Subject: Benchtop screw fastening robot

Hello,

We supply assembly equipment to small electronics factories, where housings are still closed by hand. We need a benchtop screw fastening robot with two heads and two tables, which picks its screws up by suction. We expect to build 200 a year, as a middle-priced product.

The screws are M2 to M3 with up to 8 mm of thread, tightened to between 0.15 and 0.5 N m. With both stations driving, we need a screw every 2 seconds on average. The slides must return to a taught point within 0.05 mm. Each table carries 5 kg, and each head must take 3 kg of extra tooling. Screw points lie within 120 x 120 mm, 60 to 130 mm above the table. Our fixtures locate on 8 mm dowels in a 60 x 100 mm rectangle, and take M4 screws at 20 mm across and 14 mm along.

With its loose cables, but without mains plug and air hose, the machine must stay within 1,250 mm wide, 700 mm deep and 900 mm high. It may weigh 90 kg. There is 220 V, 50 Hz, of which it may draw 750 W, and air at 0.4 to 0.6 MPa.

The rooms are dry and clean, but operators drop screws, and none may reach the electrics. An emergency stop within reach of each table must take the power off all motion and screwdriving. No head may sink then, or when the mains fails. The line builder adds the guarding. A fitter must get at the electrics without taking off heads or tables.

Our shop mills, turns and does sheet metal and assembly. We have regular suppliers for castings, extrusions, mouldings, springs, circuit boards, coatings and motion parts.

Regards,
Production equipment

The designer's answer:

**What two seconds a screw asks of the slides**

With two heads, each has 4 s for its own screw. An 8 mm M2 thread is 20 turns, or 1.2 s at 1,000 rpm. The rest is travel: presenter to work, down, up and back.

The first choice is what moves. A travelling gantry would carry beam and both heads, about 25 kg by my estimate, plus 6 kg of tooling. With two motors of 34 N it gains 2.2 m/s², and both stations would share one position. I keep the gantry fixed and let each table move front to back. A table with its load is about 6.75 kg and gains 5 m/s² from one motor, independently of its neighbour. So each station has its own X, Y and Z.

The tables stand 214 mm either side of the middle, with a presenter outside each. A bit reaches from 73 to 373 mm off the middle. That covers the pickup point at 354 and the work from 154 to 274. X and Y travel 300 mm. Z travels 100 mm, from 154 down to 54 mm above the table.

The longest traverse is 200 mm. A head of about 6 kg under 34 N gains 5.7 m/s² and peaks near 1.1 m/s. A ball screw of 20 mm lead would need over 3,000 rpm there, where a stepper has little torque left. A belt on a 24-tooth, 3 mm pulley moves 72 mm a turn, so 1,000 rpm gives 1.2 m/s without a gearbox. A 1,000-line encoder gives 72/4,000 = 0.018 mm a count.

**One drive, six times**

All six slides use the same motor, pulleys and belt clamp. A 1.2 N m closed-loop motor on an 11.46 mm pitch radius pulls 104 N at rest. About 34 N remains at full speed on X and Y, and 52 N at 300 mm/s on Z. I draw the 15 mm belt up to 100 N a run, so that neither run goes slack at peak force. The two runs then pull the pulley with 200 N, and the motor's shaft allows 75 N. An outer bearing in a yoke over the pulley takes two thirds and leaves about 66 N; at peak force close to the motor it can briefly be 96 N. That is 21 N too much and stays open: the motor must be one whose shaft allows at least 96 N. The yoke is centred in the motor's own pilot bore.

The belts are open lengths. Their ends meet between a clamp block and a steel plate with grooves for five teeth of each.

X and Y have no brakes, so a shock absorber of 7 J and 7 mm stroke stands 1 mm beyond each end. A loaded table brings ½ × 6.75 × 1.2² = 4.9 J, and a loaded head of 9 kg brings 6.5 J. Z has a 2 N m spring-applied brake and needs only rubber bumpers.

**One section for beam, Z slides and stands**

The beam, both Z housings and both presenter stands need a stiff back, and the first two also need two rail seats with a belt between them. Milled from solid, the beam alone starts as a 15 kg bar. I draw one 6063-T6 channel instead, 110 x 54 mm, with two pads for rails and a valley for the belt. A machine uses 936 + 2 × 294 + 2 × 136 mm, so 200 machines take about 360 m a year, enough to justify a die. The rail seats are milled from 0.5 mm of stock, and the openings for the drives from behind.

For vertical bending I put both loaded heads, 88 N each, at the middle of the beam. With a second moment of about 2.7 × 10⁶ mm⁴, the sag is 176 × 936³ / (48 × 69,000 × 2.7 × 10⁶) = 0.016 mm.

X runs on two 15 mm miniature rails, 68 mm apart, shared by both carriages. Z has two 12 mm rails. A table has one 20 mm rail with two carriages: 50 N of load and 28 N of driving push at the table's edge make 5.5 N m. Across the rail's 20 mm that is 275 N, small for carriages rated 17.8 kN.

The uprights are 32 x 76 mm bars outside the 860 mm base, so the heads have its full width. Each has two 8 mm dowels and four M8 screws, and a milled duct for the cables.

Frame plates, saddles and carriages are 6061-T6, cut by laser or milled. Covers and panels are cut by laser, and folded where they need stiffness. At 200 machines a year I see no case for casting or stamping tools.

**Holding the screw and following it down**

The screwdriver is bought: 0.1 to 0.55 N m with a clutch. Z cannot follow the thread exactly, so the driver floats 12 mm on its own short rail, under a spring of about 28 N. A sensor reports 4 mm of lift. A dowel in a slot stops the float both ways.

The nozzle slides 4 mm around the bit. Suction of 0.08 MPa on its 10 mm piston lifts it with 6.3 N, so its spring must give more than that and less than the float's. I aim at 8 to 13 N. Driver clamp and nozzle bracket are dowelled to one plate, to keep chuck and guide bush on one axis.

**Dropped screws, stops and cables**

Each table's slot is roofed by a fixed strip 115 mm wide, and the saddle reaches round it. Under the strip's edges, gutters 13 mm wide and 5 mm deep catch what rolls in.

Two stop buttons, 333 mm either side of the middle, lie in series on a two-channel safety relay. It drops two contactors, which cut the 48 V of the drives and the mains of both screwdriver supplies. It also cuts the presenters and the I/O board, so the Z brakes close. A brake holds 2,000/11.46 = 174 N at the belt, against 47 N of head and tooling.

Seven leads and hoses lie side by side in each drag chain. With 0.2 mm between them they take 29.2 of its 30 mm.

**Building and opening it**

The Y units are built on the bench and dowelled between two cross members. Side plates, floor, electrics and panels follow, then tables, gantry and heads. The deck comes last but for the presenters. It is three plates whose joints lie under the cover strips, and each slides out to the rear. Hatches behind the beam reach the X motors and belt tensioners.

**Against the brief**

- Screws: torque met, sizes met for M2 but missed for M2.5 and M3. The nozzle fits an M2 pan head. M2.5 and M3 need nozzles, bits, presenter rails and discs of their own; an M3 head of 5.6 mm needs a wider nose than this 5.8 mm one. Screws much below M2 would want less than the driver's 0.1 N m.
- Rate: 0.75 s across and back, 1.0 s in Z, 1.2 s driving and 0.5 s allowed for catching and settling make about 3.5 s a head, or 1.7 s a screw. Met on paper without extra tooling, to be tested. With tooling, 34 N on 9 kg stretches the traverses to 0.92 s and leaves Z 1.38 s. At most it goes 44 mm down and up at the presenter, then 86 down and 94 up at the work, 268 mm in all. At 250 mm/s a straight line between 104 N at rest and 52 N at 300 mm/s gives 61 N, 14 more than the load. On 4.8 kg that is 2.9 m/s², so the ramps add 0.05 s to each of the four moves: 268/250 + 4 × 0.05 = 1.27 s. That keeps the rate on paper, with only 0.1 s left for friction, and is to be tested too. If it takes longer, Z needs a motor that keeps more torque at speed but is no longer, as the drag chain begins 4 mm behind it.
- Return within 0.05 mm: to be tested. The channel is open in front and softer in twist than in bending, so the driving push may move the bit.
- Table load of 5 kg: met. Head tooling of 3 kg: carried and held, but at 300 mm/s only 52 − 47 = 5 N is left to accelerate, so the controller keeps a fully loaded Z to 250 mm/s. The tooling is screwed to four M4 holes in the Z plate, 14 mm apart both ways, beside the driver. Its screws may enter 10 mm, as the slide's cover lies 3 mm behind the plate. On the left head, whatever sticks out past the plate's inner edge takes from the 9 mm between the heads.
- Work area, heights and fixture holes: met. Along Y a bit reaches from 128 mm in front of the table's middle to 172 behind it, where 60 each way is asked. The table has four reamed 8 mm holes at 60 x 100 mm, and M4 threads at 20 x 14. In line with a row, the table's own screws would take up four places of the M4 grid, so they stand midway between two rows; that leaves 1.7 mm of metal beside each countersink.
- Size: about 1,130 mm over the cables, 615 over the stop buttons and 800 over the spring stems. Met.
- Mass: specified at 76 kg. My own estimate is 80. Either meets 90; the first machine goes on the scales.
- Power: 750 W is an estimate, and the supplies could deliver 870 W together. To be measured; if it draws more than 750 W, the drives must be set to less current and the rate worked out again. Suction at 0.4 MPa is also to be tested.
- Dropped screws: missed. One that flies in under a strip could jump the gutter. Brushes hung under each strip, between gutter and slot, must stop it there; their drag on the saddle is to be measured.
- Stops and mains failure: each table has a stop button within reach, on the front and 119 mm to the side of its middle. Power is removed and the brakes hold; how far a head drops before they bite is to be tested. X and Y coast, at worst into their absorbers. A broken Z belt would let its head fall, and that is a miss. Each Z slide needs a spring-applied clamp that grips the carriage itself, closing with the brake and sharing its lead, as the chains are full; whether the I/O board's 1.1 A fuse can feed it and the X absorbers can take its mass is to be checked. Guard contacts would have to join the stop loop, to shut it before a hand gets in.
- Access: met, with 600 mm free behind the machine.
- Price: not costed. Whether it comes out in the middle of the market must be worked out from suppliers' prices before release.

Three tight spots remain. A motor that keeps pushing adds up to 104 N × 7 mm = 0.7 J, which could take a loaded X slide just over its absorber's 7 J. So the controller must keep that slide to 1.1 m/s, which makes 5.4 + 0.7 = 6.1 J; its longest traverse peaks at 0.9 m/s anyway. At their inner ends the heads pass within 9 mm, less than the 14 mm of both absorbers' strokes, so the controller never sends both there together. After a stop they coast, so it never runs both inward at once either; with the stations half a cycle apart that costs no time. The chains are full, and the driver's 6 mm lead bends at only 40 mm radius, so it is ordered as a high-flex type.

To do next, as none of it is in the model that follows; both hold up its release:

1. Draw and try the Z clamps and brushes.
2. Draw the M2.5 and M3 parts, and find how wide the M3 nose must be and what suction is left round a thicker bit.

design.py (build123d, millimetres) builds the pieces and their assembly, and ends with product, the parts list, where each made piece names the folder of its shop programs. Part 1 of 5:

FILE: design.py
"""Benchtop screw fastening robot with two heads, two tables and suction pickup."""

import functools
import math

from build123d import *


# ---------------------------------------------------------------- stock and fasteners
THIN, PANEL, BRACKET, COVER, TIE, PLATE, WALL, PAD = 1.21, 1.52, 1.9, 3.04, 4.76, 7.94, 12.7, 15.88
PITCH = {3: 0.5, 4: 0.7, 5: 0.8, 6: 1, 8: 1.25, 10: 1.5}
CLEARANCE = {3: 3.4, 4: 4.5, 5: 5.5, 6: 6.6, 8: 9}
COUNTERBORE = {3: 6.5, 4: 7.5, 5: 9.5, 8: 14}
TAP_DRILL = {3: 2.5, 4: 3.3, 5: 4.2, 6: 5, 8: 6.8, 10: 8.5}
SINK_D = 9  # ISO 10642 M4
DOWEL, DOWEL_TIGHT, DOWEL_SLIP = 8, 7.97, 8.03  # ISO 2338 m6, and its reamed holes
PIN, PIN_TIGHT, PIN_SLIP, PIN_L, PIN_DEEP = 4, 3.98, 4.02, 12, 5  # the small dowel, likewise
NUT_H, WASHER_T, SPRING_WASHER_T, LUG_T, CLINCH_HOLE = 3.2, 0.5, 0.9, 0.8, 4.2
CLIP_T, CLIP_W, CLIP_LEG = 1.2, 10, 8
SIDES = (-1, 1)
X, Y, Z = Vector(1, 0, 0), Vector(0, 1, 0), Vector(0, 0, 1)
CUT = Mode.SUBTRACT

# ---------------------------------------------------------------- base
BASE_X, BASE_Y, FOOT_H, DECK_Z = 430, 300, 25, 130
FLOOR_Z, FRAME_Z = FOOT_H + COVER, DECK_Z - PLATE
INNER_X, SIDE_X = BASE_X - WALL, BASE_X - WALL / 2
FRONT_Y, REAR_Y = 2 * PANEL - BASE_Y, BASE_Y - PANEL
SEAM_Z, KNEE_Z, SLOPE = 54, 86, 58
BROW_Y = (DECK_Z - KNEE_Z) / math.tan(math.radians(SLOPE)) - BASE_Y
DECK_FRONT, FASCIA_LAP, DECK_GAP = -270.5, -256, 0.5
GROOVE_X, GROOVE_W, GROOVE_DEEP = 415, 5, 2.5
MEMBER_Y = (-240, REAR_Y - WALL)  # front faces of the cross members
MEMBER_BOLT_Z = (50, 100)
FOOT_X, FOOT_Y, FOOT_BLOCK, FOOT_BOLT = 402, (-200, 255), (30, 40, 25), 13
FOOT_BOLT_Z = FLOOR_Z + FOOT_BLOCK[2] / 2
PANEL_SCREW_Z = (36, 60)
REAR_SCREWS = [(x, z) for x in (-390, 0, 390) for z in (45, 105)]
FLOOR_SCREW_Y, FLOOR_SCREW_X = (-270, -100, 70, 205), (-130, 130)
DECK_SCREW_X, DECK_SCREW_Y = (130, 300), (75, 200, 275)
BRIDGE_W, BRIDGE_SCREW = 100, 25
BUTTON_X, STOP_X, DSUB_X, ROCKER_X, FRONT_EARTH_X, SOCKET_Z = (180, 218, 256, 294, 381), 333, 270, 335, 146, 41
BUTTON_HOLE, STOP_HOLE, ROCKER_CUT, DSUB_CUT, DSUB_SCREW = 16.2, 22.3, (28.7, 22), (19.6, 11.4), 12.5
INLET_X, FAN_X, VENT_X, REAR_Z = 100, -70, 330, 75
INLET_CUT, INLET_SCREW, FAN_SCREW = (27.5, 32), 20, 25  # IEC 60320 C14 with fuse; 60 mm fan
AIR_Y, AIR_Z, AIR_HOLE, AIR_SCREW, AIR_SCREW_Z = 235, 96, 26, 27, 83

# ---------------------------------------------------------------- the belt drive of all six slides
# Its frame: x from the motor toward the idler, y toward the clamped run, z up from the face that carries it.
MOTOR_S, MOTOR_L, MOTOR_HOLES, MOTOR_PILOT, MOTOR_FLANGE, SHAFT_D, SHAFT_L = 56.4, 56, 47.14, 38.1, 5, 8, 21  # NEMA 23
BRAKE_L, ENCODER_L, MOTOR_TORQUE = 38, 14, 1.2
TEETH, BELT_PITCH, BELT_W, BELT_Z = 24, 3, 15, 16  # HTD 3M; drawn up to 100 N a run, so that neither run slackens at the peak force
PITCH_R = TEETH * BELT_PITCH / math.tau
LAND_R, BACK_R = PITCH_R - 0.38, PITCH_R + 0.8
PULLEY_FACE, PULLEY_FLANGE, PULLEY_D, HUB_L = 16.2, 1.2, 26, 7.5
PULLEY_HALF = PULLEY_FACE / 2 + PULLEY_FLANGE
BEARING_BORE, BEARING_D, BEARING_W, INNER_RING = 8, 16, 5, 10.6  # 688
PILOT_BORE, COLLAR_D, COLLAR_L, STUB_DEEP = MOTOR_PILOT + 0.04, 10.5, 1.2, 9.5
OUTER_BEARING_Z = BELT_Z + PULLEY_HALF + COLLAR_L  # it takes two thirds of the belt's pull, and leaves the motor's shaft 66 of its 75 N
YOKE_X, YOKE_W, YOKE_H, YOKE_ROOF, YOKE_ROOM, YOKE_SPIGOT, YOKE_SEAT, YOKE_SCREWS = (-27, 12), 35, 33.5, 26, 28, 3, 25, [(-21, -11), (-21, 11)]
FORK_NOSE, FORK_THROAT, FORK_HEEL, FORK_W, FORK_H, FORK_SCREW_X, FORK_SCREW_Y = 8, 16.5, 26, 26, 32, 20.5, 8
FORK_GAP, AXLE_THREAD, AXLE_KEY, AXLE_SOCKET = PULLEY_HALF + 1.4, 6, 4, 3.5
ANCHOR_X, ANCHOR_T, ANCHOR_H = 34, 8, 22
ECCENTRIC_X, ECCENTRIC_D, ECCENTRIC_L, ECCENTRIC_HEAD, THROW = 9, 10, 6.2, (12.7, 5), 1.5
HOME = 66  # from the motor to the clamp at home
OVERRUN, FLAG_REACH, FLAG_LEAD = 1, 33, 1  # the flag breaks the sensor's beam 1 before home, and the end stops stand 1 beyond the travel
CLAMP_L, CLAMP_T, CLAMP_LOW, CLAMP_H, JAW_L, JAW_T, JAW_H = 28, 8, 2, 38, 31, 5, 30
CLAMP_SCREWS = [(x, BELT_Z + z) for x in (-9, 9) for z in (-10.5, 10.5)]
CLAMP_FIXINGS = [(x, BACK_R + CLAMP_T / 2) for x in (-4, 4)]
SENSOR_AT, SENSOR_SCREW, SENSOR_H = (HOME - FLAG_REACH + FLAG_LEAD, BACK_R + CLAMP_T + THIN / 2), 6.5, 12
BUMPER_D, BUMPER_H, BUMPER_SEAT = 12, 6, 2.2  # on Z, which is braked and brings 0.2 J
BUFFER_D, BUFFER_L, BUFFER_ROD, BUFFER_STROKE, BUFFER_NUT, BUFFER_Z = 10, 54, 3, 7, (12, 3), 18  # 7 J; loaded and at full speed, X brings 6.5 J and Y 4.9 J
POST_X, POST_W, POST_H, POST_SCREWS = (8, 32), 12.7, 25.4, (13, 27)  # a buffer's post, from the buffer's tip
STRIKER_L, STRIKER_W, STRIKER_SCREW = 28, 12, 8.5
LONG_TRAVEL, LONG_SPAN, Z_TRAVEL, Z_SPAN = 300, 402, 100, 198  # spans are whole numbers of teeth

# Profile rails: width, height, hole pitch, hole, counterbore and its depth
RAIL = {12: (12, 8, 25, 3.5, 6, 4.5), 15: (15, 10, 40, 3.5, 6, 4.5), 20: (20, 17.5, 60, 6, 9.5, 8.5)}
# Their blocks: height, gap below, width, length, steel length, holes along and across, thread and its depth
BLOCK = {12: (13, 3, 27, 45.4, 32.4, 20, 20, 3, 3.5), 15: (16, 4, 32, 42.1, 26.7, 20, 25, 3, 4), 20: (30, 4.6, 44, 77.5, 50.5, 36, 32, 5, 6)}

# ---------------------------------------------------------------- Y slides
TABLE_X, TABLE_Y, TABLE_Z, TABLE_W, TABLE_L, TABLE_T, GRID, GRID_ROW = 214, -182, 168, 142, 140, 10, 20, 14  # y at the front end
Y_POSE = (9, 0)
TABLE_SCREWS = [(x, y) for x in (-64.25, 64.25) for y in (-2 * GRID_ROW, 2 * GRID_ROW)]  # midway between two rows of the grid
FIXTURE_PINS = [(x, y) for x in (-30, 30) for y in (-50, 50)]
STRIP_W, STRIP_Y, STRIP_Z, STRIP_T, STRIP_EDGE, STRIP_PORT = 115, (-254.5, 246), 150, 3.5, 9, 53.5
STRIP_FOOT, STRIP_SCREW_X, STRIP_SCREW_Y = 15, (42, BRIDGE_SCREW), 10
BED_Z, BED_SHOULDER, BED_H, BED_W, BED_T, BED_FACE = 102, 1.5, 69.85, 50.8, 7.938, 14
BED_TOP, RAIL_SEAT = BED_Z + BED_SHOULDER, (BED_FACE - RAIL[20][0] / 2 - 0.02, BED_FACE + RAIL[20][0] / 2 + 2)
BED_Y = (MEMBER_Y[0] + WALL, MEMBER_Y[1])
BED_SCREWS = [(BED_T / 2, BED_W - 6), (22.5, BED_T / 2), (54.5, BED_T / 2)]  # down and across from the angle's corner
BED_PINS = [(BED_T / 2, 33), (38.5, BED_T / 2)]
Y_MOTOR_Y, Y_MOTOR_Z, Y_RAIL_Y, Y_RAIL_L, Y_BLOCKS = 250, 65, 9.5, 470, (2.5, 80.5)
Y_STRIKER, Y_STRIKER_H = (29.5, 34), 16  # under the saddle
Y_CLAMP = Y_MOTOR_Y - HOME - LONG_TRAVEL - TABLE_Y
SADDLE_Z, SADDLE_T, SADDLE_L, SADDLE_EAR = BED_Z + BLOCK[20][0], 8, 100, (59.5, 69)
SADDLE_SEAT = 5  # under its screws' heads
HANGER_X, HANGER_SCREW = -29, 8
SLOT_W, SLOT_Y = 74, (-227, STRIP_Y[1])
GUTTER_X, GUTTER_W, GUTTER_DEEP = 46, 13, 5  # under the strip, they catch screws that roll in; one that flies in could jump them
CROSSING_Y, CROSSING_W, CROSSING_Z = -202, 22, (48, 90)  # where the wiring passes through the beds

# ---------------------------------------------------------------- the channel of beam, Z housings and stands
CHANNEL_W, CHANNEL_H, CHANNEL_WEB, CHANNEL_LEG, VALLEY, SEAT_H, SEAT_STOCK, RAIL_Y = 110, 54, 6, 4, 27, 28, 0.5, 34
SLOT_MOUTH, SLOT_ROOM, SLOT_LIP, SLOT_H, NUT_STRIP = 3.6, 7, 3, 4, (6.35, 3)
END_SCREWS = [(46.5, 22.5), (49.5, 5.5)]
COVER_W, COVER_SCREW, EAR_Y, EAR_T, EAR_H = 80, 18, 45.5, 8, 60

# ---------------------------------------------------------------- gantry
BEAM_X, BEAM_Y, BEAM_Z = 468, 158, 523  # half its length, its back, its middle
BEAM_FRONT, BEAM_LOW, BEAM_TOP = BEAM_Y - CHANNEL_H, BEAM_Z - CHANNEL_W / 2, BEAM_Z + CHANNEL_W / 2
UPRIGHT_X, UPRIGHT_T, UPRIGHT_W = BASE_X + PAD, 32, 76
UPRIGHT_Y, OUTER_X = BEAM_FRONT + UPRIGHT_W / 2, UPRIGHT_X + UPRIGHT_T
DUCT_Z, DUCT_D, DUCT_DEEP, DUCT_EXIT = 75, 32, 24, 25.5
UPRIGHT_BOLTS = [(y, DUCT_Z + z) for y in (-26.5, 26.5) for z in (-33, 33)]
UPRIGHT_DOWELS = [(y, DUCT_Z) for y in (-26.5, 26.5)]
UPRIGHT_SCREWS = [*[(y, z) for y in (-33, 33) for z in (135, 420)], (0, 42), (0, 550)]
X_MOTOR, X_POSE, X_RAIL_L, X_BLOCK, X_EAR_SCREW = 439, 9, 900, 36, 17
HEAD_X = X_MOTOR - HOME - X_POSE
X_STRIKER_Y, X_STRIKER_HEAD, X_STRIKER_LEG = -19.8, 12, (11, 25)  # beside the belt's free run
COVER_BLOCK, COVER_BLOCK_X, COVER_BLOCK_SCREW = (30, 50, 12), 442, 8
HOUSING_Y, HOUSING_LAP, HOUSING_SCREW_X = 257, 147, (-420, -140, 140, 420)
HATCHES, HATCH_WINDOW, HATCH_SCREW = (Pos(-X_MOTOR, 0, 0), Rot(0, 90, 0), Pos(X_MOTOR, 0, 0)), (62, 76), 45  # to both X motors and the tensioners
CHAIN_X, CHAIN_Y, CHAIN_PITCH, CHAIN_R, CHAIN_H, CHAIN_IN, CHAIN_CHEEK = 349, 230, 25, 40, 20, (30, 15), 2.3
CHAIN_LINKS, CHAIN_FOOT, CHAIN_SCREW, RELIEF = 16, 0.5, (17, 9), 10
CHAIN_Z = BEAM_TOP + THIN + CHAIN_FOOT + CHAIN_H / 2
RISER_X, RISER_SLOT, FEED_SOCKET = CHAIN_X + 50, (41, 20), (458, 228)

# ---------------------------------------------------------------- Z slides; places along them count down from the motor
Z_BACK_Y, Z_MOTOR_Z, Z_ENDS, END_T = BEAM_Y - EAR_H, 634, (-36, 258), 8
Z_POSE = (0, -6)
Z_RAIL_AT, Z_RAIL_L, Z_BLOCK, Z_EARS, Z_EAR_SCREWS = 156, 175, 38, ((0, 22), (54, 65)), (8, 59.5)
HOOD_X, HOOD_L, HOOD_LOW, HOOD_SCREW_Z = 36, 108, -31, (-20, 24)
HOOD_H = CHAIN_Z + 2 * CHAIN_R + CHAIN_H / 2 + CHAIN_FOOT - Z_MOTOR_Z

# ---------------------------------------------------------------- heads, about the nozzle's tip
BIT_Y, TIP_Z = -10, 322
Z_PLATE_BACK = Z_BACK_Y - EAR_H - BIT_Y
Z_PLATE_Y = Z_PLATE_BACK - 8
Z_PLATE_SCREWS = [(x, Z_MOTOR_Z - HOME - s - TIP_Z) for x in (-EAR_Y, EAR_Y) for s in Z_EAR_SCREWS]
TOOL_SCREWS = [(x, z) for x in (34, 48) for z in (196, 210)]  # for extra tooling, beside the driver
FLOAT_TRAVEL, FLOAT_RAIL_Z, FLOAT_RAIL_L, FLOAT_BLOCK_Z, FLOAT_STOP_Z, FLOAT_W, FLOAT_TOP = 12, 146, 75, 136, 97, 48, 175
FLOAT_BACK = Z_PLATE_Y - BLOCK[12][0]
FLOAT_Y = FLOAT_BACK - 8
FLOAT_SENSOR_Z, FLOAT_FLAG_Z = 168, (140, 152)
GRIP_Z, GRIP_SCREW_X, PINCH_Y, NECK_D = (106, 119), 18, -18, 26
NOSE_Z, NOSE_SCREW_X = (55, 66), 15
GRIP_PIN_X, NOSE_PIN_X = 11.5, 8  # dowels keep chuck and bush on one axis
TUBE_AT, TUBE_D, TUBE_BORE, TUBE_Z, HOLDER_H, HOLDER_SCREW = (-26, 23), 14.287, 8.5, (192, 428), 28, (6, 8)
HOLDER_Z, HOLDER_BORE, HOLDER_X, TUBE_GROOVE = 232, 14.5, (-13, 10), (13.3, 5)
PLUNGER_L, FLOAT_SPRING_L, FLOAT_SPRING_D, STEM_D, STEM_L, STEM_THREAD, RING_D, RING_H = 128, 90, 8, 10, 84, 52, 15, 4
FLOAT_WIRE, NOZZLE_WIRE = 1, 0.7  # the nozzle's spring gives 8 to 13 N: more than the suction's 6.3 N, less than the float's 28 N
FILTER_AT, FILTER_SCREWS = (-73, 34, 214), [(-55, 206), (-55, 222)]
BIT_D, BIT_TIP, BIT_NECK, BUSH_D, BUSH_L, SEAL_L, AIRWAY_D, SPRING_BORE = 4, 2.4, 57, 6, 8, 1.6, 4.8, 8
SLEEVE_D, SLEEVE_Z, SLEEVE_BODY, PORT_Z, PORT_FLAT, SLEEVE_THREAD, CAP_THREAD = 18, (24, 73), (33, 53), 38, 8, 12, 14
NOZZLE_TRAVEL, PISTON_D, PISTON_L, NOZZLE_D, NOZZLE_SPRING_L, NOZZLE_SPRING_D = 4, 10, 6, 8.5, 14, 7.6
TAIL_D, TAIL_TOP, TAIL_PORT, GUIDE_PLAY = 5, 52, 2.5, 0.03  # piston and tail guide the nozzle over 28
SPIGOT_D, SPIGOT_TOP, SLEEVE_SETTING = 13, 58.5, 1  # centres the sleeve in its bracket

# ---------------------------------------------------------------- presenters
STAND_X, STAND_L, STAND_SCREW_Y, SHELF_SCREW_X, TIE_Z = BASE_X - CHANNEL_W / 2, 136, 40, 18, (102, 161.5)
SHELF_Z, SHELF_X, STAND_SETTING = DECK_Z + CHANNEL_H, (320, 532), 6
DISC_X, DISC_D, PICK_R = 366, 30, 12
FEED_X, FEED_STEP, FEED_W, FEED_LOW, FEED_NOSE, FEED_H, FEED_SKIN = (-146, 28), -21, 112, 3, 82, 132, 1.5
BIN_X, BIN_FLOOR, FEED_PLUG = (-119, -39), 55, (-160, -10, 26)
FENCE, FENCE_X, FENCE_SCREW, FENCE_FOOT, FENCE_SCREW_Z = (96, 10, 14), -59, 24, 38, 9

# ---------------------------------------------------------------- electrics on the floor plate
# Each unit: length, width, height, its fixing holes, and its wiring ports (x, y, height, poles, kind).
POWER, SIGNAL, DOUBLE, HEADER = (5, 1), (3.5, 1), (3.5, 2), (2.54, 2)  # the kinds: pitch and rows
UNITS = {
    "Motor supply": (225, 124, 41, [(x, y) for x in (-75, 75) for y in (-25, 25)], {"in": (104, -30, 24, 6, POWER), "out": (104, 22, 24, 10, POWER)}),
    "Logic supply": (159, 97, 30, [(x, y) for x in (-58.5, 58.5) for y in (-38.5, 38.5)], {"in": (71, -24, 20, 6, POWER), "out": (71, 20, 20, 8, POWER)}),
    "Driver supply": (99, 74, 34, [(-44, 0), (44, 0)], {"in": (28, -18, 42, 3, POWER), "out": (-28, -14, 42, 5, POWER), "run": (-28, 20, 42, 4, SIGNAL)}),
    "Drive": (118, 75.5, 34, [(-55, 0), (55, 0)], {
        "step": (-38, 28, 42, 8, DOUBLE),  # pulse, direction, enable and alarm, a pair each
        "brake": (-24.5, 28, 42, 2, SIGNAL), "encoder": (-12, 28, 42, 6, DOUBLE), "motor": (14, 28, 42, 4, POWER), "in": (36, 28, 42, 2, POWER)}),
    "Controller": (180, 110, 30, [(-85, 0), (85, 0)], {
        "panel": (-22, -44, 38, 18, POWER), "in": (20, 44, 38, 3, POWER), "switched": (36, 44, 38, 2, POWER), "status": (48, 44, 38, 2, SIGNAL), "io": (66, 44, 38, 16, HEADER),
        **{name + n: (middle + side * x, y, 38, poles, kind) for side, n in zip(SIDES, "12") for name, middle, x, y, poles, kind in (
            ("y", 0, 36, 10, 8, DOUBLE), ("x", 0, 53, 10, 8, DOUBLE), ("z", 0, 70, 10, 8, DOUBLE), ("switch", 0, 20, 10, 3, SIGNAL), ("presenter", 0, 7, 10, 4, DOUBLE),
            ("clutch", -5, 6, 44, 2, SIGNAL), ("pendant", 53, 9, -44, 10, HEADER))}}),
    "Safety relay": (99, 22.5, 106.5, [], {name: (x, y, 114.5, poles, POWER) for name, x, y, poles in (
        ("stop", -38, -5.6, 4), ("status", -24, 5.6, 2), ("coil", -10, -5.6, 4), ("mirror", 4, 5.6, 2), ("in", 14, -5.6, 2), ("switched", 28, 5.6, 4), ("reset", 42, -5.6, 2))}),
    "Contactor": (78, 45, 57, [(-34, 0), (34, 0)], {"in": (20, -10, 65, 3, POWER), "mirror": (20, 13, 65, 2, POWER), "out": (-20, -10, 65, 3, POWER), "coil": (-20, 13, 65, 2, POWER)}),
    "Mains filter": (70, 45, 28, [(-30, 0), (30, 0)], {"in": (14, 0, 36, 3, POWER), "out": (-14, 0, 36, 3, POWER)}),
    "Terminal block": (80, 30, 20, [(-35, 0), (35, 0)], {name: (x, y, 28, poles, POWER) for name, x, y, poles in (
        ("logic", -20, -7, 3), ("motor", 0, -7, 3), ("in", 20, -7, 3), ("loop", -24, 7, 2), ("driver", 1, 7, 6), ("earth", 26, 7, 1))}),
}
UNIT_PLACES = {  # x, y, turn
    "Motor supply": [(-105, 65, 90)], "Logic supply": [(14, 156, 90)], "Driver supply": [(108, 5, 90), (108, 120, 90)],
    "Drive": [(side * 320, y, -side * 90) for side in SIDES for y in (-122, 0, 122)],
    "Controller": [(-80, -125, 0)], "Contactor": [(-126, 219, 90), (-79.5, 219, 90)], "Mains filter": [(105, 205, 0)], "Terminal block": [(15, 266, 0)],
}
UNIT_EAR = 2
SUPPLIES = {"Motor supply": (4, 4, 6), "Logic supply": (3, 2, 5)}  # on the tray: thread, how deep a screw may enter, the screw's length
CROSSWISE = (*SUPPLIES, "Contactor")  # their plugs lie across them
TRAY, TRAY_SCREWS = [(-150, -61), (-60, -61), (-60, 78), (62, 78), (62, 248), (-54, 248), (-54, 170), (-150, 170)], [(-105, -54), (-39, 90), (-45, 185), (14, 242)]
DIN_W, DIN_H, DIN_TROUGH, DIN_T, DIN_L, DIN_SCREW_Z = 35, 7.5, 27, 1, 50, (17, 42)  # EN 60715; it stands on a tab of the tray
RELAY_AT = (14, 60)  # the safety relay is deeper than the bay is high, and lies on its side
MAINS_X, MAINS_CLIP_Y, MAINS_CLIP_D = 152, (-135, -20, 95), 8
VALVE_AT, VALVE_SCREWS, VALVE_H = (335, 208), [(-17.5, 9), (17.5, 9)], 22
EJECTOR_AT, EJECTOR_SCREWS, EJECTOR_H = (335, 253), [(-14, 7), (14, 7)], 22
FLOOR_EARTH, REAR_EARTH, FASCIA_EARTH_X = {"mains": (138, 238), "rear": (80, 268), "front": (30, -258)}, (INLET_X + 34, 60), 40
PANEL_TOP = PANEL_SCREW_Z[1] + 10
BOARD_AT, BOARD, BOARD_T, STANDOFF_H = (85, -120), (120, 80), 1.6, 8
BOARD_HOLES = [(x, y) for x in (-55, 0, 55) for y in (-35, 35)]
SENSOR_SOCKETS = [(x, -27) for x in (-46, -34, -22, -10, 10, 22, 34, 46)]
LOAD_SOCKETS = [(x, 27) for x in (-44, -30, -16, 16, 30, 44)]
BOARD_POWER, BOARD_LINK = (44, 6), (-28, 2)


# ================================================================ features
def either(half):
    return -half, half


def four(a, b):
    return [(i * a, j * b) for i in SIDES for j in SIDES]


def facing(point, way):
    """A place at a point, with its z along a way."""
    way = Vector(way)
    return Plane(point, x_dir=Y if abs(way.X) > 0.9 else X, z_dir=way).location


def across(axis, at):
    """The sketch plane square to an axis: (y, z) for X, (x, z) for Y, (x, y) for Z."""
    return {"X": Plane.YZ.offset(at), "Y": Plane.XZ.offset(-at), "Z": Plane.XY.offset(at)}[axis]


def oblong(u, v, r=0):
    return [(u[0], v[0], r), (u[1], v[0], r), (u[1], v[1], r), (u[0], v[1], r)]


def both_halves(half):
    return [*half, *[(-p[0], *p[1:]) for p in reversed(half)]]


def outline(corners):
    """A face through corners (u, v) or (u, v, radius)."""
    if sum(a[0] * b[1] - b[0] * a[1] for a, b in zip(corners, [*corners[1:], corners[0]])) < 0:
        corners = corners[::-1]
    with BuildSketch() as face:
        Polygon(*[p[:2] for p in corners], align=None)
        for radius in sorted({p[2] for p in corners if len(p) > 2 and p[2]}):
            fillet([face.vertices().sort_by_distance((*p[:2], 0))[0] for p in corners if p[2:] == (radius,)], radius)
    return face.sketch


def prism(axis, corners, span, mode=Mode.ADD):
    """Sketches an outline and extrudes it along an axis."""
    extrude(across(axis, span[0]) * outline(corners), amount=span[1] - span[0], dir={"X": X, "Y": Y, "Z": Z}[axis], mode=mode)


def turned(profile, mode=Mode.ADD):
    """Sketches a half section of (diameter, z) and revolves it about z."""
    revolve(Plane.XZ * outline([(p[0] / 2, *p[1:]) for p in profile]), Axis.Z, mode=mode)


def block(x, y, z, mode=Mode.ADD):
    with Locations((sum(x) / 2, sum(y) / 2, sum(z) / 2)):
        Box(abs(x[1] - x[0]), abs(y[1] - y[0]), abs(z[1] - z[0]), mode=mode)


def bosses(points, way, d, length, mode=Mode.ADD):
    with Locations(*[facing(p, way) for p in points]):
        Cylinder(d / 2, length, align=(Align.CENTER, Align.CENTER, Align.MIN), mode=mode)


def holes(points, way, d, depth):
    bosses(points, way, d, depth, CUT)


def lead_in(points, way, d, size=0.5):
    with Locations(*[facing(p, way) for p in points]):
        Cone(d / 2 + size, d / 2, size, align=(Align.CENTER, Align.CENTER, Align.MIN), mode=CUT)


def tapped(points, way, m, depth, blind=False):
    holes(points, way, m, depth)
    if blind:
        holes(points, way, TAP_DRILL[m], depth + 3 * PITCH[m])


def clearance(points, way, m, depth, counterbore=0, countersunk=False):
    holes(points, way, CLEARANCE[m], depth)
    if counterbore:
        holes(points, way, COUNTERBORE[m], counterbore)
    if countersunk:
        lead_in(points, way, CLEARANCE[m], (SINK_D - CLEARANCE[m]) / 2)


def reamed(points, way, d, depth):
    holes(points, way, d, depth)
    lead_in(points, way, d)


def pin_seats(points, way):
    """Blind holes that a small dowel is pressed into, down to the end of the reamed length."""
    reamed(points, way, PIN_TIGHT, PIN_DEEP)
    holes(points, way, PIN - 0.2, PIN_DEEP + 1)


def slots(axis, centres, length, width, span, turn=0, mode=CUT):
    with BuildSketch(across(axis, span[0])) as cut:
        with Locations(*centres):
            SlotOverall(length, width, rotation=turn)
    extrude(cut.sketch, amount=span[1] - span[0], dir={"X": X, "Y": Y, "Z": Z}[axis], mode=mode)


def hexagon(flats, span, mode=Mode.ADD):
    with BuildSketch(Plane.XY.offset(span[0])) as face:
        RegularPolygon(flats / 2, 6, major_radius=False)
    extrude(face.sketch, amount=span[1] - span[0], mode=mode)


def folded(line, t):
    """The section of a sheet that lies left of a line, bent to an inner radius of one thickness."""
    ways = [(Vector(b) - Vector(a)).normalized() for a, b in zip(line, line[1:])]
    near, far = [], []
    for point, a, b in zip(line, [ways[0], *ways], [*ways, ways[-1]]):
        turn = a.cross(b).Z
        other = Vector(point) + Z.cross(a + b) * (t / (1 + a.dot(b)))
        radii = (0, 0) if abs(turn) < 1e-6 else (2 * t, t) if turn > 0 else (t, 2 * t)
        near.append((*point, radii[0]))
        far.append((other.X, other.Y, radii[1]))
    return near + far[::-1]


def rail_holes(size, length):
    pitch = RAIL[size][2]
    count = int((length - 14) // pitch) + 1
    return [(k - (count - 1) / 2) * pitch for k in range(count)]


def block_holes(size):
    return four(BLOCK[size][5] / 2, BLOCK[size][6] / 2)


def bumper_places():
    """The toothed plate meets the upper bumper, and the clamp block the lower one."""
    reach = OVERRUN + BUMPER_D / 2
    return [(HOME - JAW_L / 2 - reach, 7), (HOME + Z_TRAVEL + CLAMP_L / 2 + reach, 19.5)]


def buffer_places(faces, y, z):
    """Under the tips of a long slide's two buffers, with x away from its striker, whose faces are given at the start of the travel."""
    return [Location((faces[0] - OVERRUN, y, z), (0, 0, 180)), Location((faces[1] + LONG_TRAVEL + OVERRUN, y, z))]


def drive_seat(wall, span, eccentric=False):
    """What a belt drive needs in the wall that carries it."""
    reamed([(0, 0, -wall)], Z, PILOT_BORE, wall)  # NEMA 23 pilot
    tapped([(x, y, -wall) for x, y in four(MOTOR_HOLES / 2, MOTOR_HOLES / 2) + YOKE_SCREWS], Z, 4, wall)
    tapped([(SENSOR_AT[0] + x, SENSOR_AT[1], -wall) for x in either(SENSOR_SCREW)], Z, 3, wall)
    holes([(*SENSOR_AT, -wall)], Z, 5.5, wall)  # the sensor's lead
    if eccentric:
        x, reach = span + ECCENTRIC_X, THROW + 0.5  # its cross slot
        holes([(x, y, -wall) for y in either(reach)], Z, ECCENTRIC_D, wall)
        block((x - ECCENTRIC_D / 2, x + ECCENTRIC_D / 2), either(reach), (-wall, 0), CUT)
    else:
        clearance([(span + ANCHOR_X, y, -wall) for y in either(FORK_SCREW_Y)], Z, 4, wall)
    ends = (span + FORK_SCREW_X - 2, span + FORK_SCREW_X + 4)  # the fork's tensioning slots
    holes([(x, y, -wall) for x in ends for y in either(FORK_SCREW_Y)], Z, CLEARANCE[4], wall)
    for y in either(FORK_SCREW_Y):
        block(ends, (y - CLEARANCE[4] / 2, y + CLEARANCE[4] / 2), (-wall, 0), CUT)


def unit_frames(name):
    if name == "Safety relay":
        return [Location((*RELAY_AT, FLOOR_Z + UNITS[name][1] / 2), (90, 0, 0))]
    return [Location((x, y, FLOOR_Z + COVER * (name in SUPPLIES)), (0, 0, turn)) for x, y, turn in UNIT_PLACES[name]]


def unit_fixings(name):
    return [spot(frame, (x, y, -frame.position.Z)) for frame in unit_frames(name) for x, y in UNITS[name][3]]


def spot(frame, point):
    return (frame * Pos(*point)).position


def aim(frame, way):
    return spot(frame, way) - frame.position


# ================================================================ base
STRIP_SCREWS = [[(x, y + way * STRIP_SCREW_Y) for x in either(half)] for way, y, half in zip(SIDES, STRIP_Y, STRIP_SCREW_X)]
MIDDLE_DECK_SCREWS = [(x, MEMBER_Y[1] + WALL / 2) for x in either(DECK_SCREW_X[0])]
SIDE_DECK_SCREWS = [(SIDE_X, y) for y in DECK_SCREW_Y] + [(DECK_SCREW_X[1], MEMBER_Y[1] + WALL / 2)]
BRIDGE_SCREWS = [[(x, y + WALL / 2) for x in either(BRIDGE_SCREW)] for y in MEMBER_Y]
FLOOR_SCREWS = [(x, y) for x in either(SIDE_X) for y in FLOOR_SCREW_Y] + [(x, y + WALL / 2) for x in FLOOR_SCREW_X for y in MEMBER_Y]
BED_FIXINGS, BED_DOWELS = ([(side * TABLE_X - BED_FACE + over, BED_TOP - down) for side in SIDES for down, over in places] for places in (BED_SCREWS, BED_PINS))
FASCIA_FACE = Location((0, (BROW_Y - BASE_Y) / 2, (KNEE_Z + DECK_Z) / 2), (SLOPE, 0, 0))


# The deck is three plates whose joints lie under the cover strips; each slides out to the rear and lays its bay open
def slot_edge(way):
    """The edge of a deck plate along the right slot, from the front: way is -1 for the inner edge, 1 for the outer."""
    notch, edge = TABLE_X + way * (BRIDGE_W / 2 + DECK_GAP), TABLE_X + way * SLOT_W / 2
    return [(notch, DECK_FRONT, 3), (notch, SLOT_Y[0] + DECK_GAP, 1), (edge, SLOT_Y[0] + DECK_GAP, 3), (edge, BASE_Y, 1)]


def deck_plate(corners, screws, rebate=0, gutters=()):
    prism("Z", corners, (-PLATE, 0))
    for x in gutters:
        slots("Z", [(x, sum(SLOT_Y) / 2 + 3)], SLOT_Y[1] - SLOT_Y[0], GUTTER_W, (-GUTTER_DEEP, 0), 90)
    if rebate:
        block(either(BASE_X), (DECK_FRONT, FASCIA_LAP + DECK_GAP), (-rebate, 0), CUT)  # it goes under the fascia
    clearance([(x, y, 0) for x, y in screws], -Z, 4, PLATE, countersunk=True)


def make_middle_deck():
    with BuildPart() as deck:
        deck_plate(both_halves(slot_edge(-1)), MIDDLE_DECK_SCREWS, PANEL + DECK_GAP, either(TABLE_X - GUTTER_X))
    return deck.part


def make_right_deck():
    with BuildPart() as deck:
        deck_plate([*slot_edge(1), (BASE_X, BASE_Y, 2), (BASE_X, DECK_FRONT, 1)], SIDE_DECK_SCREWS, PANEL + DECK_GAP, [TABLE_X + GUTTER_X])
        slots("Z", [(GROOVE_X, 17)], 542, GROOVE_W, (-GROOVE_DEEP, 0), 90)  # it catches dropped screws
    return deck.part


def make_left_deck():
    right = make_right_deck()
    with BuildPart() as deck:
        mirror(right, about=Plane.YZ)
    return deck.part


def make_front_bridge():  # carries the fascia and a cover strip's front end
    with BuildPart() as bridge:
        deck_plate(oblong(either(BRIDGE_W / 2), (DECK_FRONT, SLOT_Y[0]), 2), BRIDGE_SCREWS[0], PANEL)
        tapped([(x, y, 0) for x, y in STRIP_SCREWS[0]], -Z, 4, PLATE)
    return bridge.part


def make_rear_bridge():
    with BuildPart() as bridge:
        deck_plate(oblong(either(SLOT_W / 2 - DECK_GAP), (SLOT_Y[1], BASE_Y), 1), BRIDGE_SCREWS[1])
        tapped([(x, y, 0) for x, y in STRIP_SCREWS[1]], -Z, 4, PLATE)
    return bridge.part


def make_side_plate():
    face = -WALL / 2
    with BuildPart() as plate:
        prism("X", [(FRONT_Y, FLOOR_Z), (REAR_Y, FLOOR_Z), (REAR_Y, FRAME_Z), (FRONT_Y + (FRAME_Z - KNEE_Z) / math.tan(math.radians(SLOPE)), FRAME_Z), (FRONT_Y, KNEE_Z)], either(WALL / 2))
        clearance([(face, y + WALL / 2, z) for y in MEMBER_Y for z in MEMBER_BOLT_Z], X, 6, WALL)
        tapped([(face, UPRIGHT_Y + y, z) for y, z in UPRIGHT_BOLTS], X, 8, WALL)
        for side in SIDES:
            reamed([(side * face, UPRIGHT_Y + y, z) for y, z in UPRIGHT_DOWELS], X * side, DOWEL_TIGHT, WALL)
        holes([(face, UPRIGHT_Y, DUCT_Z)], X, DUCT_D, WALL)
        tapped([(face, y + dy, FOOT_BOLT_Z) for y in FOOT_Y for dy in either(FOOT_BOLT)] + [(face, BIT_Y + y, TIE_Z[0]) for y in either(STAND_SCREW_Y)], X, 5, WALL)
        holes([(face, AIR_Y, AIR_Z)], X, AIR_HOLE, WALL)
        tapped([(face, AIR_Y + y, AIR_SCREW_Z) for y in either(AIR_SCREW)], X, 4, WALL)
        tapped([(0, y, FRAME_Z) for y in DECK_SCREW_Y], -Z, 4, 10, blind=True)
        tapped([(0, y, FLOOR_Z) for y in FLOOR_SCREW_Y], Z, 4, 9, blind=True)
        tapped([(0, FRONT_Y, z) for z in PANEL_SCREW_Z], Y, 4, 10, blind=True)
    return plate.part


def cross_member(windows, counterbore, deck_screws=()):
    """A cross member's plate, with its wiring windows and the holes that both have."""
    block(either(INNER_X), (0, WALL), (FLOOR_Z, FRAME_Z))
    for x, width, height in windows:
        prism("Y", oblong((x - width / 2, x + width / 2), (REAR_Z - height / 2, REAR_Z + height / 2), 7), (0, WALL), CUT)
    clearance([(x, WALL, z) for x, z in BED_FIXINGS], -Y, 4, WALL, counterbore)
    for y, way in ((0, Y), (WALL, -Y)):
        reamed([(x, y, z) for x, z in BED_DOWELS], way, PIN_SLIP, WALL)
    for side in SIDES:
        tapped([(side * INNER_X, WALL / 2, z) for z in MEMBER_BOLT_Z], X * -side, 6, 15, blind=True)
    tapped([(side * x, WALL / 2, FRAME_Z) for side in SIDES for x in (TABLE_X - BRIDGE_SCREW, TABLE_X + BRIDGE_SCREW, *deck_screws)], -Z, 4, 10, blind=True)
    tapped([(x, WALL / 2, FLOOR_Z) for x in FLOOR_SCREW_X], Z, 4, 9, blind=True)


def make_front_member():
    with BuildPart() as member:
        cross_member([(-335, 110, 56), (-82, 140, 56), (82, 140, 56), (335, 110, 56)], 0)
    return member.part


def make_rear_member():
    with BuildPart() as member:
        cross_member([(-VENT_X, 80, 56), (FAN_X, 80, 66), (INLET_X, 90, 56), (VENT_X, 80, 56)], 4.7, DECK_SCREW_X)
        tapped([(x, WALL, z) for x, z in REAR_SCREWS], -Y, 4, WALL)
    return member.part


def make_foot_block():
    wide, long, high = FOOT_BLOCK
    with BuildPart() as part:
        block((-wide, 0), either(long / 2), (0, high))
        tapped([(FOOT_X - INNER_X, 0, high)], -Z, 8, high)
        clearance([(-wide, y, high / 2) for y in either(FOOT_BOLT)], X, 5, wide)
    return part.part


def make_floor_plate():
    with BuildPart() as plate:
        block(either(BASE_X), (FRONT_Y, REAR_Y), (0, COVER))
        clearance([(x, y, 0) for x, y in FLOOR_SCREWS], Z, 4, COVER)
        clearance([(x, y, 0) for x in either(FOOT_X) for y in FOOT_Y], Z, 8, COVER)
        slots("Z", [(side * 386, y) for side in SIDES for y in range(-150, 91, 20)], 36, 5, (0, COVER))  # air inlets beside the drives
        for name in UNIT_PLACES:
            if name in SUPPLIES:
                holes(unit_fixings(name), Z, 9, COVER)  # room for the screw heads under the tray
            else:
                tapped(unit_fixings(name), Z, 3, COVER)
        tapped([(x, y, 0) for x, y in TRAY_SCREWS] + [(MAINS_X + MAINS_CLIP_D / 2 + CLIP_LEG, y, 0) for y in MAINS_CLIP_Y], Z, 3, COVER)
        tapped([(side * at[0] + x, at[1] + y, 0) for side in SIDES for at, screws in ((VALVE_AT, VALVE_SCREWS), (EJECTOR_AT, EJECTOR_SCREWS)) for x, y in screws], Z, 3, COVER)
        clearance([(BOARD_AT[0] + x, BOARD_AT[1] + y, 0) for x, y in BOARD_HOLES], Z, 3, COVER)
        clearance([(x, y, 0) for x, y in FLOOR_EARTH.values()], Z, 4, COVER)
    return plate.part


def make_supply_tray():  # both supplies are screwed to it from below, and lift out with it
    middle, back = RELAY_AT[0], RELAY_AT[1] + DIN_H
    with BuildPart() as tray:
        prism("Z", [(x, y, 4) for x, y in TRAY], (0, COVER))
        prism("X", folded([(back, DIN_L), (back, 0), (back + 12, 0)], COVER), (middle - DIN_W / 2, middle + DIN_W / 2))
        clearance([(middle, back, z) for z in DIN_SCREW_Z], Y, 4, COVER)
        for name, (m, _, _) in SUPPLIES.items():
            clearance(unit_fixings(name), Z, m, COVER)
        clearance([(x, y, 0) for x, y in TRAY_SCREWS], Z, 3, COVER)
    return tray.part


def make_fascia():
    with BuildPart() as fascia:
        prism("X", folded([(FASCIA_LAP, DECK_Z), (BROW_Y, DECK_Z), (-BASE_Y, KNEE_Z), (-BASE_Y, SEAM_Z)], PANEL), either(BASE_X))
        with Locations(FASCIA_FACE):
            holes([(side * x, 0, 0) for side in SIDES for x in BUTTON_X], -Z, BUTTON_HOLE, 2 * PANEL)
            holes([(x, 0, 0) for x in either(STOP_X)], -Z, STOP_HOLE, 2 * PANEL)  # IEC 60947-5-1 D22
        clearance([(at + x, y, DECK_Z) for at in either(TABLE_X) for x, y in STRIP_SCREWS[0]], -Z, 4, PANEL)
        holes([(x, -BASE_Y, PANEL_SCREW_Z[1]) for x in either(SIDE_X)], Y, 5.2, PANEL)
    return fascia.part


def make_front_panel():
    with BuildPart() as panel:
        prism("X", folded([(20, PANEL_TOP), (0, PANEL_TOP), (0, FOOT_H)], PANEL), either(INNER_X - 2))  # stiffening flange
        block(either(BASE_X), (0, PANEL), (FOOT_H, PANEL_TOP - 3 * PANEL))
        for x, (wide, high) in ((ROCKER_X, ROCKER_CUT), (-DSUB_X, DSUB_CUT), (DSUB_X, DSUB_CUT)):  # D-sub shell size E
            block((x - wide / 2, x + wide / 2), (0, PANEL), (SOCKET_Z - high / 2, SOCKET_Z + high / 2), CUT)
        clearance([(x + dx, 0, SOCKET_Z) for x in either(DSUB_X) for dx in either(DSUB_SCREW)], Y, 3, PANEL)
        clearance([(FRONT_EARTH_X, 0, SOCKET_Z)], Y, 4, PANEL)
        clearance([(x, 0, z) for x in either(SIDE_X) for z in PANEL_SCREW_Z], Y, 4, PANEL)
    return panel.part


def make_rear_panel():
    with BuildPart() as panel:
        prism("Y", oblong(either(BASE_X), (FOOT_H, FRAME_Z - DECK_GAP), 1.5), (0, PANEL))
        block((INLET_X - INLET_CUT[0] / 2, INLET_X + INLET_CUT[0] / 2), (0, PANEL), (REAR_Z - INLET_CUT[1] / 2, REAR_Z + INLET_CUT[1] / 2), CUT)
        clearance([(INLET_X + x, 0, REAR_Z) for x in either(INLET_SCREW)], Y, 3, PANEL)
        for z, length in ((3.5, 54), (10.5, 52), (17.5, 44), (24.5, 28)):  # the fan's grille
            slots("Y", [(FAN_X, REAR_Z + dz) for dz in either(z)], length, 4.5, (0, PANEL))
        clearance([(x, 0, z) for x, z in (*REAR_SCREWS, REAR_EARTH)] + [(FAN_X + x, 0, REAR_Z + z) for x, z in four(FAN_SCREW, FAN_SCREW)], Y, 4, PANEL)
        slots("Y", [(x, REAR_Z + z) for x in either(VENT_X) for z in range(-18, 19, 9)], 60, 4.5, (0, PANEL))
    return panel.part


# ================================================================ belt drive
def make_bearing_yoke():  # stands over the pulley; its spigot shares the motor's pilot bore
    with BuildPart() as yoke:
        prism("Z", oblong(YOKE_X, either(YOKE_W / 2), 1), (-YOKE_SPIGOT, YOKE_H))
        turned(oblong((MOTOR_PILOT, 2 * MOTOR_PILOT), (-YOKE_SPIGOT, 0)), CUT)
        slots("Z", [(YOKE_ROOM / 2, 0)], 2 * YOKE_ROOM, YOKE_ROOM, (-YOKE_SPIGOT, YOKE_ROOF))
        reamed([(0, 0, YOKE_ROOF)], Z, BEARING_D, BEARING_W + 1)  # H7: the outer ring floats, as the motor locates the shaft
        Hole(BEARING_D / 2 - 1)  # the lip, 0.5 over that ring, keeps the bearing on its stub
        clearance([(x, y, YOKE_H) for x, y in YOKE_SCREWS], -Z, 4, YOKE_H, YOKE_H - YOKE_SEAT)
    return yoke.part


# Each end of the stub as (diameter, z), from its tip to the collar: pressed into the pulley, and k5 in the bearing
STUB_FOOT = [(SHAFT_D - 0.8, -STUB_DEEP), (SHAFT_D + 0.04, 0.5 - STUB_DEEP), (SHAFT_D + 0.04, 0), (COLLAR_D, 0)]
STUB_JOURNAL = [(BEARING_BORE - 0.8, COLLAR_L + BEARING_W + 0.5), (BEARING_BORE + 0.005, COLLAR_L + BEARING_W), (BEARING_BORE + 0.005, COLLAR_L), (COLLAR_D, COLLAR_L)]


def make_pulley_stub():
    with BuildPart() as stub:
        turned([(0, -STUB_DEEP), *STUB_FOOT, *reversed(STUB_JOURNAL), (0, STUB_JOURNAL[0][1])])
    return stub.part


def make_idler_fork():
    low, high = BELT_Z - FORK_GAP, BELT_Z + FORK_GAP
    with BuildPart() as fork:
        prism("Y", [(-FORK_NOSE, 0), (FORK_HEEL, 0), (FORK_HEEL, FORK_H), (-FORK_NOSE, FORK_H), (-FORK_NOSE, high + 1), (1 - FORK_NOSE, high),
                    (FORK_THROAT, high, 3.3), (FORK_THROAT, low, 3.3), (1 - FORK_NOSE, low), (-FORK_NOSE, low - 1)], either(FORK_W / 2))
        for z, way in ((0, Z), (FORK_H, -Z)):
            reamed([(0, 0, z)], way, COLLAR_D, FORK_H)
        tapped([(FORK_SCREW_X, y, 0) for y in either(FORK_SCREW_Y)], Z, 4, 12, blind=True)
        tapped([(FORK_HEEL, 0, BELT_Z)], -X, 4, FORK_HEEL - FORK_THROAT)  # for the draw bolt on Y and Z
        tapped([(ECCENTRIC_X, 0, 0)], Z, 4, low)  # for the eccentric on X
    return fork.part


def make_tension_anchor():
    with BuildPart() as anchor:
        block(either(ANCHOR_T / 2), either(FORK_W / 2), (0, ANCHOR_H))
        clearance([(ANCHOR_T / 2, 0, BELT_Z)], -X, 4, ANCHOR_T)
        tapped([(0, y, 0) for y in either(FORK_SCREW_Y)], Z, 4, 12, blind=True)
    return anchor.part


def make_eccentric():  # turned from behind the beam, it draws an X fork along; the fork's three screws then lock it
    flats, high = ECCENTRIC_HEAD
    with BuildPart() as eccentric:
        bosses([(0, 0, 0)], Z, ECCENTRIC_D - 0.1, ECCENTRIC_L)
        hexagon(flats, (ECCENTRIC_L, ECCENTRIC_L + high))
        holes([(THROW, 0, 0)], Z, 4.2, ECCENTRIC_L + high)
    return eccentric.part


SPACER_L, IDLER_SLEEVE_L, IDLER_BORE = BELT_Z - PULLEY_HALF, 2 * (PULLEY_HALF - BEARING_W), BEARING_D - 2
IDLER_SLEEVE = (BEARING_BORE + 0.1, IDLER_BORE - 0.5, 2)  # bore, belly and length of its necks
SPACER_PROFILE = [(COLLAR_D - 0.6, SPACER_L), (COLLAR_D + 0.05, SPACER_L - 0.5), (COLLAR_D + 0.05, 0)]
# A shoulder screw: thread, g6 journal, and a head that fits the upper lug and clamps both inner rings onto the spacer
AXLE_SHOULDER, AXLE_RELIEF = SPACER_L + 0.3, (AXLE_THREAD - 1.4, 1.6)
AXLE_TIP = [(AXLE_RELIEF[0], 0.5), (AXLE_THREAD, 1.2)]
AXLE_SHANK = [(BEARING_BORE - 1, AXLE_SHOULDER), (BEARING_BORE - 0.01, AXLE_SHOULDER + 0.5), (BEARING_BORE - 0.01, BELT_Z + PULLEY_HALF),
              (COLLAR_D - 0.04, BELT_Z + PULLEY_HALF), (COLLAR_D - 0.04, FORK_H)]


def make_idler_axle():
    neck, long = AXLE_RELIEF
    with BuildPart() as axle:
        turned([(0, AXLE_TIP[0][1]), *AXLE_TIP, (AXLE_THREAD, AXLE_SHOULDER - long), (neck, AXLE_SHOULDER - long), (neck, AXLE_SHOULDER), *AXLE_SHANK, (0, FORK_H)])
        holes([(0, 0, FORK_H)], -Z, AXLE_KEY + 0.1, AXLE_SOCKET + 1)
        hexagon(AXLE_KEY, (FORK_H - AXLE_SOCKET, FORK_H), CUT)
    return axle.part


def make_idler_spacer():  # pressed flush into the fork's lower lug
    with BuildPart() as spacer:
        turned([(AXLE_THREAD, SPACER_L), *SPACER_PROFILE, (AXLE_THREAD, 0)])
    return spacer.part


def make_idler_sleeve():  # between the inner rings; its belly keeps it within 0.25 of the axis until the axle is in
    bore, belly, neck = IDLER_SLEEVE
    with BuildPart() as sleeve:
        bosses([(0, 0, 0)], Z, COLLAR_D, IDLER_SLEEVE_L)
        bosses([(0, 0, neck)], Z, belly, IDLER_SLEEVE_L - 2 * neck)
        Hole(bore / 2)
        lead_in([(0, 0, IDLER_SLEEVE_L)], -Z, bore, 0.3)
    return sleeve.part


def make_buffer_post():
    with BuildPart() as post:
        block(POST_X, either(POST_W / 2), either(POST_H / 2))
        tapped([(POST_X[0], 0, BUFFER_Z - POST_H / 2)], X, BUFFER_D, POST_X[1] - POST_X[0])  # M10 x 1
        tapped([(x, 0, -POST_H / 2) for x in POST_SCREWS], Z, 4, 8, blind=True)
    return post.part


def make_buffer_body():
    with BuildPart() as body:
        bosses([(BUFFER_STROKE, 0, 0)], X, BUFFER_D, BUFFER_L - BUFFER_STROKE - 5)
        bosses([(BUFFER_L, 0, 0)], -X, 8.5, 5)
        block((BUFFER_L - 2, BUFFER_L), either(0.6), either(5), CUT)
        holes([(BUFFER_STROKE, 0, 0)], X, BUFFER_ROD, 3 * BUFFER_STROKE)
    return body.part


def make_buffer_rod():
    with BuildPart() as rod:
        bosses([(0, 0, 0)], X, BUFFER_ROD, 3 * BUFFER_STROKE)
    return rod.part


def make_clamp_block():
    with BuildPart() as clamp:
        block(either(CLAMP_L / 2), (0, CLAMP_T), (CLAMP_LOW, CLAMP_H))
        clearance([(x, 0, z) for x, z in CLAMP_SCREWS], Y, 3, CLAMP_T)
        tapped([(x, CLAMP_T / 2, CLAMP_H) for x, _ in CLAMP_FIXINGS], -Z, 3, 7.5, blind=True)
    return clamp.part


JAW_GROOVES, JAW_GROOVE = [(k + 0.5) * BELT_PITCH for k in range(-5, 5)], (2, 1.25)  # five teeth for each end of the belt


def make_toothed_plate():
    wide, deep = JAW_GROOVE
    with BuildPart() as jaw:
        block(either(JAW_L / 2), (-JAW_T, 0), (CLAMP_LOW, JAW_H))
        for z in ((CLAMP_LOW, BELT_Z - BELT_W / 2), (BELT_Z + BELT_W / 2, JAW_H)):
            block(either(JAW_L / 2), (-deep, 0), z, CUT)
        with Locations(*[(x, 0, 0) for x in JAW_GROOVES]):
            block(either(wide / 2), (-deep, 0), (CLAMP_LOW, JAW_H), CUT)
        tapped([(x, 0, z) for x, z in CLAMP_SCREWS], -Y, 3, JAW_T)
    return jaw.part


def make_home_flag():
    end = CLAMP_L / 2
    with BuildPart() as flag:
        prism("Y", [(end, CLAMP_LOW, 1), (end, JAW_H, 1), (-end, JAW_H, 1), (-end, 14, 1), (-FLAG_REACH, 14, 1), (-FLAG_REACH, 6.5, 1), (-end, 6.5, 1), (-end, CLAMP_LOW, 1)], (0, THIN))
        clearance([(x, 0, z) for x, z in CLAMP_SCREWS], Y, 3, THIN)
    return flag.part


def motor_section(span):
    """A length of the motor's body, relieved at the corners for the screws."""
    half, inner = MOTOR_S / 2, MOTOR_HOLES / 2 - 4.8
    prism("Z", both_halves([(inner, -half), (inner, -inner, 4), (half, -inner), (half, inner), (inner, inner, 4), (inner, half)]), span)


PLUG_R, PLUG_Z = MOTOR_S / 2 + 5.5, {"motor": 7 - MOTOR_L, "brake": -BRAKE_L / 2 - 2, "encoder": -ENCODER_L / 2}

def motor_plug(z):
    block(either(8), (-PLUG_R, 5 - MOTOR_S / 2), (z - 4, z + 4))


def make_motor_flange():
    with BuildPart() as flange:
        prism("Z", oblong(either(MOTOR_S / 2), either(MOTOR_S / 2), 4), (-MOTOR_FLANGE, 0))
        turned([(0, 0), (MOTOR_PILOT, 0), (MOTOR_PILOT, 1.3), (MOTOR_PILOT - 0.6, 1.6), (0, 1.6)])
        holes([(x, y, 0) for x, y in four(MOTOR_HOLES / 2, MOTOR_HOLES / 2)], -Z, 5.1, MOTOR_FLANGE)
        Hole(SHAFT_D / 2 + 0.05)
    return flange.part


def make_motor_stator():
    with BuildPart() as stator:
        motor_section((-MOTOR_L, -MOTOR_FLANGE))
        motor_plug(PLUG_Z["motor"])
        holes([(0, 0, -MOTOR_FLANGE)], -Z, 35, 40)
        Hole(SHAFT_D / 2 + 0.05)
    return stator.part


def make_motor_rotor():
    with BuildPart() as rotor:
        turned([(0, 1 - MOTOR_L), (SHAFT_D, 1 - MOTOR_L), (SHAFT_D, -44.9), (34.6, -44.9), (34.6, -5.1), (SHAFT_D, -5.1), (SHAFT_D, SHAFT_L - 0.5), (SHAFT_D - 1, SHAFT_L), (0, SHAFT_L)])
        block(either(SHAFT_D / 2), (SHAFT_D / 2 - 0.5, SHAFT_D), (SHAFT_L - 15, SHAFT_L), CUT)
    return rotor.part


def make_encoder():
    with BuildPart() as encoder:
        turned([(0, 0), (50, 0), (50, -ENCODER_L, 3), (0, -ENCODER_L)])
        motor_plug(PLUG_Z["encoder"])
    return encoder.part


def make_brake():
    with BuildPart() as brake:
        turned([(10, 0), (56, 0), (56, -5), (52, -5), (52, -8), (56, -8), (56, -BRAKE_L), (10, -BRAKE_L)])
        motor_plug(PLUG_Z["brake"])
    return brake.part


def toothed_wheel():
    """Teeth and flanges of a pulley, about its middle plane."""
    turned([(0, -PULLEY_HALF), (PULLEY_D, -PULLEY_HALF), (PULLEY_D, -PULLEY_FACE / 2), (2 * LAND_R, -PULLEY_FACE / 2),
            (2 * LAND_R, PULLEY_FACE / 2), (PULLEY_D, PULLEY_FACE / 2), (PULLEY_D, PULLEY_HALF), (0, PULLEY_HALF)])
    with BuildSketch(Plane.XY.offset(-PULLEY_FACE / 2)) as grooves:
        with PolarLocations(LAND_R, TEETH, start_angle=180 / TEETH):
            Polygon((0.3, 1.15), (-1.28, 0.55), (-1.28, -0.55), (0.3, -1.15), align=None)
    extrude(grooves.sketch, amount=PULLEY_FACE, mode=CUT)


SET_SCREW_Z = -PULLEY_HALF - HUB_L / 2


def make_pulley():
    with BuildPart() as pulley:
        toothed_wheel()
        bosses([(0, 0, -PULLEY_HALF)], -Z, 17, HUB_L)
        reamed([(0, 0, -PULLEY_HALF - HUB_L)], Z, SHAFT_D, 2 * PULLEY_HALF + HUB_L)
        for way in (X, Y):
            tapped([(0, 0, SET_SCREW_Z)], way, 4, 9)
    return pulley.part


def make_idler():
    with BuildPart() as idler:
        toothed_wheel()
        Hole(IDLER_BORE / 2)
        for side in SIDES:
            holes([(0, 0, side * PULLEY_HALF)], Z * -side, BEARING_D - 0.01, BEARING_W)  # M7
            lead_in([(0, 0, side * PULLEY_HALF)], Z * -side, BEARING_D - 0.01, 0.3)
    return idler.part


def make_ring(bore, outside, width):
    with BuildPart() as ring:
        turned(oblong((bore, outside), (0, width)))
    return ring.part


def make_belt(span):
    def along(s, r):
        half, s = divmod(s, span + TEETH * BELT_PITCH / 2)
        turn = max(s - span, 0) / PITCH_R
        x, y = min(s, span) + r * math.sin(turn), r * math.cos(turn)
        return (span - x, -y) if half else (x, y)

    tooth = ((-0.92, LAND_R + 0.02), (-0.45, LAND_R - 1.15), (0.45, LAND_R - 1.15), (0.92, LAND_R + 0.02))
    with BuildPart() as belt:
        with BuildSketch(Plane.XY.offset(-BELT_W / 2)):
            with Locations((span / 2, 0)):
                SlotCenterToCenter(span, 2 * BACK_R)
            Polygon(*[along((k + 0.5) * BELT_PITCH + s, r) for k in range(2 * span // BELT_PITCH + TEETH) for s, r in tooth][::-1], align=None, mode=CUT)
        extrude(amount=BELT_W)
    return belt.part


def make_photo_sensor():
    with BuildPart() as sensor:
        block(either(SENSOR_SCREW + 3), either(5.2), (0, 2.5))
        block(either(3), either(5.2), (0, SENSOR_H))
        block(either(3), either(1.8), (5, SENSOR_H), CUT)
        clearance([(x, 0, 0) for x in either(SENSOR_SCREW)], Z, 3, 2.5)
    return sensor.part


def make_bumper():
    with BuildPart() as bumper:
        turned([(3.3, 0), (BUMPER_D, 0), (BUMPER_D - 2, BUMPER_H), (6.8, BUMPER_H), (6.8, BUMPER_SEAT), (3.3, BUMPER_SEAT)])
    return bumper.part


def rail_section(size, play=0):
    w, h = RAIL[size][0] / 2 + play, RAIL[size][1]
    return both_halves([(w, -play), (w, 0.45 * h), (w - 0.13 * h, 0.58 * h), (w - 0.13 * h, 0.68 * h), (w, 0.8 * h), (w, h + play)])


def make_rail(size, length):
    _, high, _, hole, head, sink = RAIL[size]
    with BuildPart() as rail:
        prism("X", rail_section(size), either(length / 2))
        with Locations(*[(x, 0, high) for x in rail_holes(size, length)]):
            CounterBoreHole(hole / 2, head / 2, sink)
    return rail.part


def make_rail_block(size):
    high, gap, wide, long, steel, _, _, thread, deep = BLOCK[size]
    with BuildPart() as part:
        block(either(steel / 2), either(wide / 2), (gap, high))
        block(either(long / 2), either(wide / 2 - 0.5), (gap, high - 0.7))  # end caps and wipers
        prism("X", rail_section(size, 0.05), either(long / 2), CUT)
        tapped([(x, y, high) for x, y in block_holes(size)], -Z, thread, deep)
    return part.part


# ================================================================ Y slides
BED_SEAT = Location((0, BED_TOP - Y_MOTOR_Z, 0), (180, 0, 0))
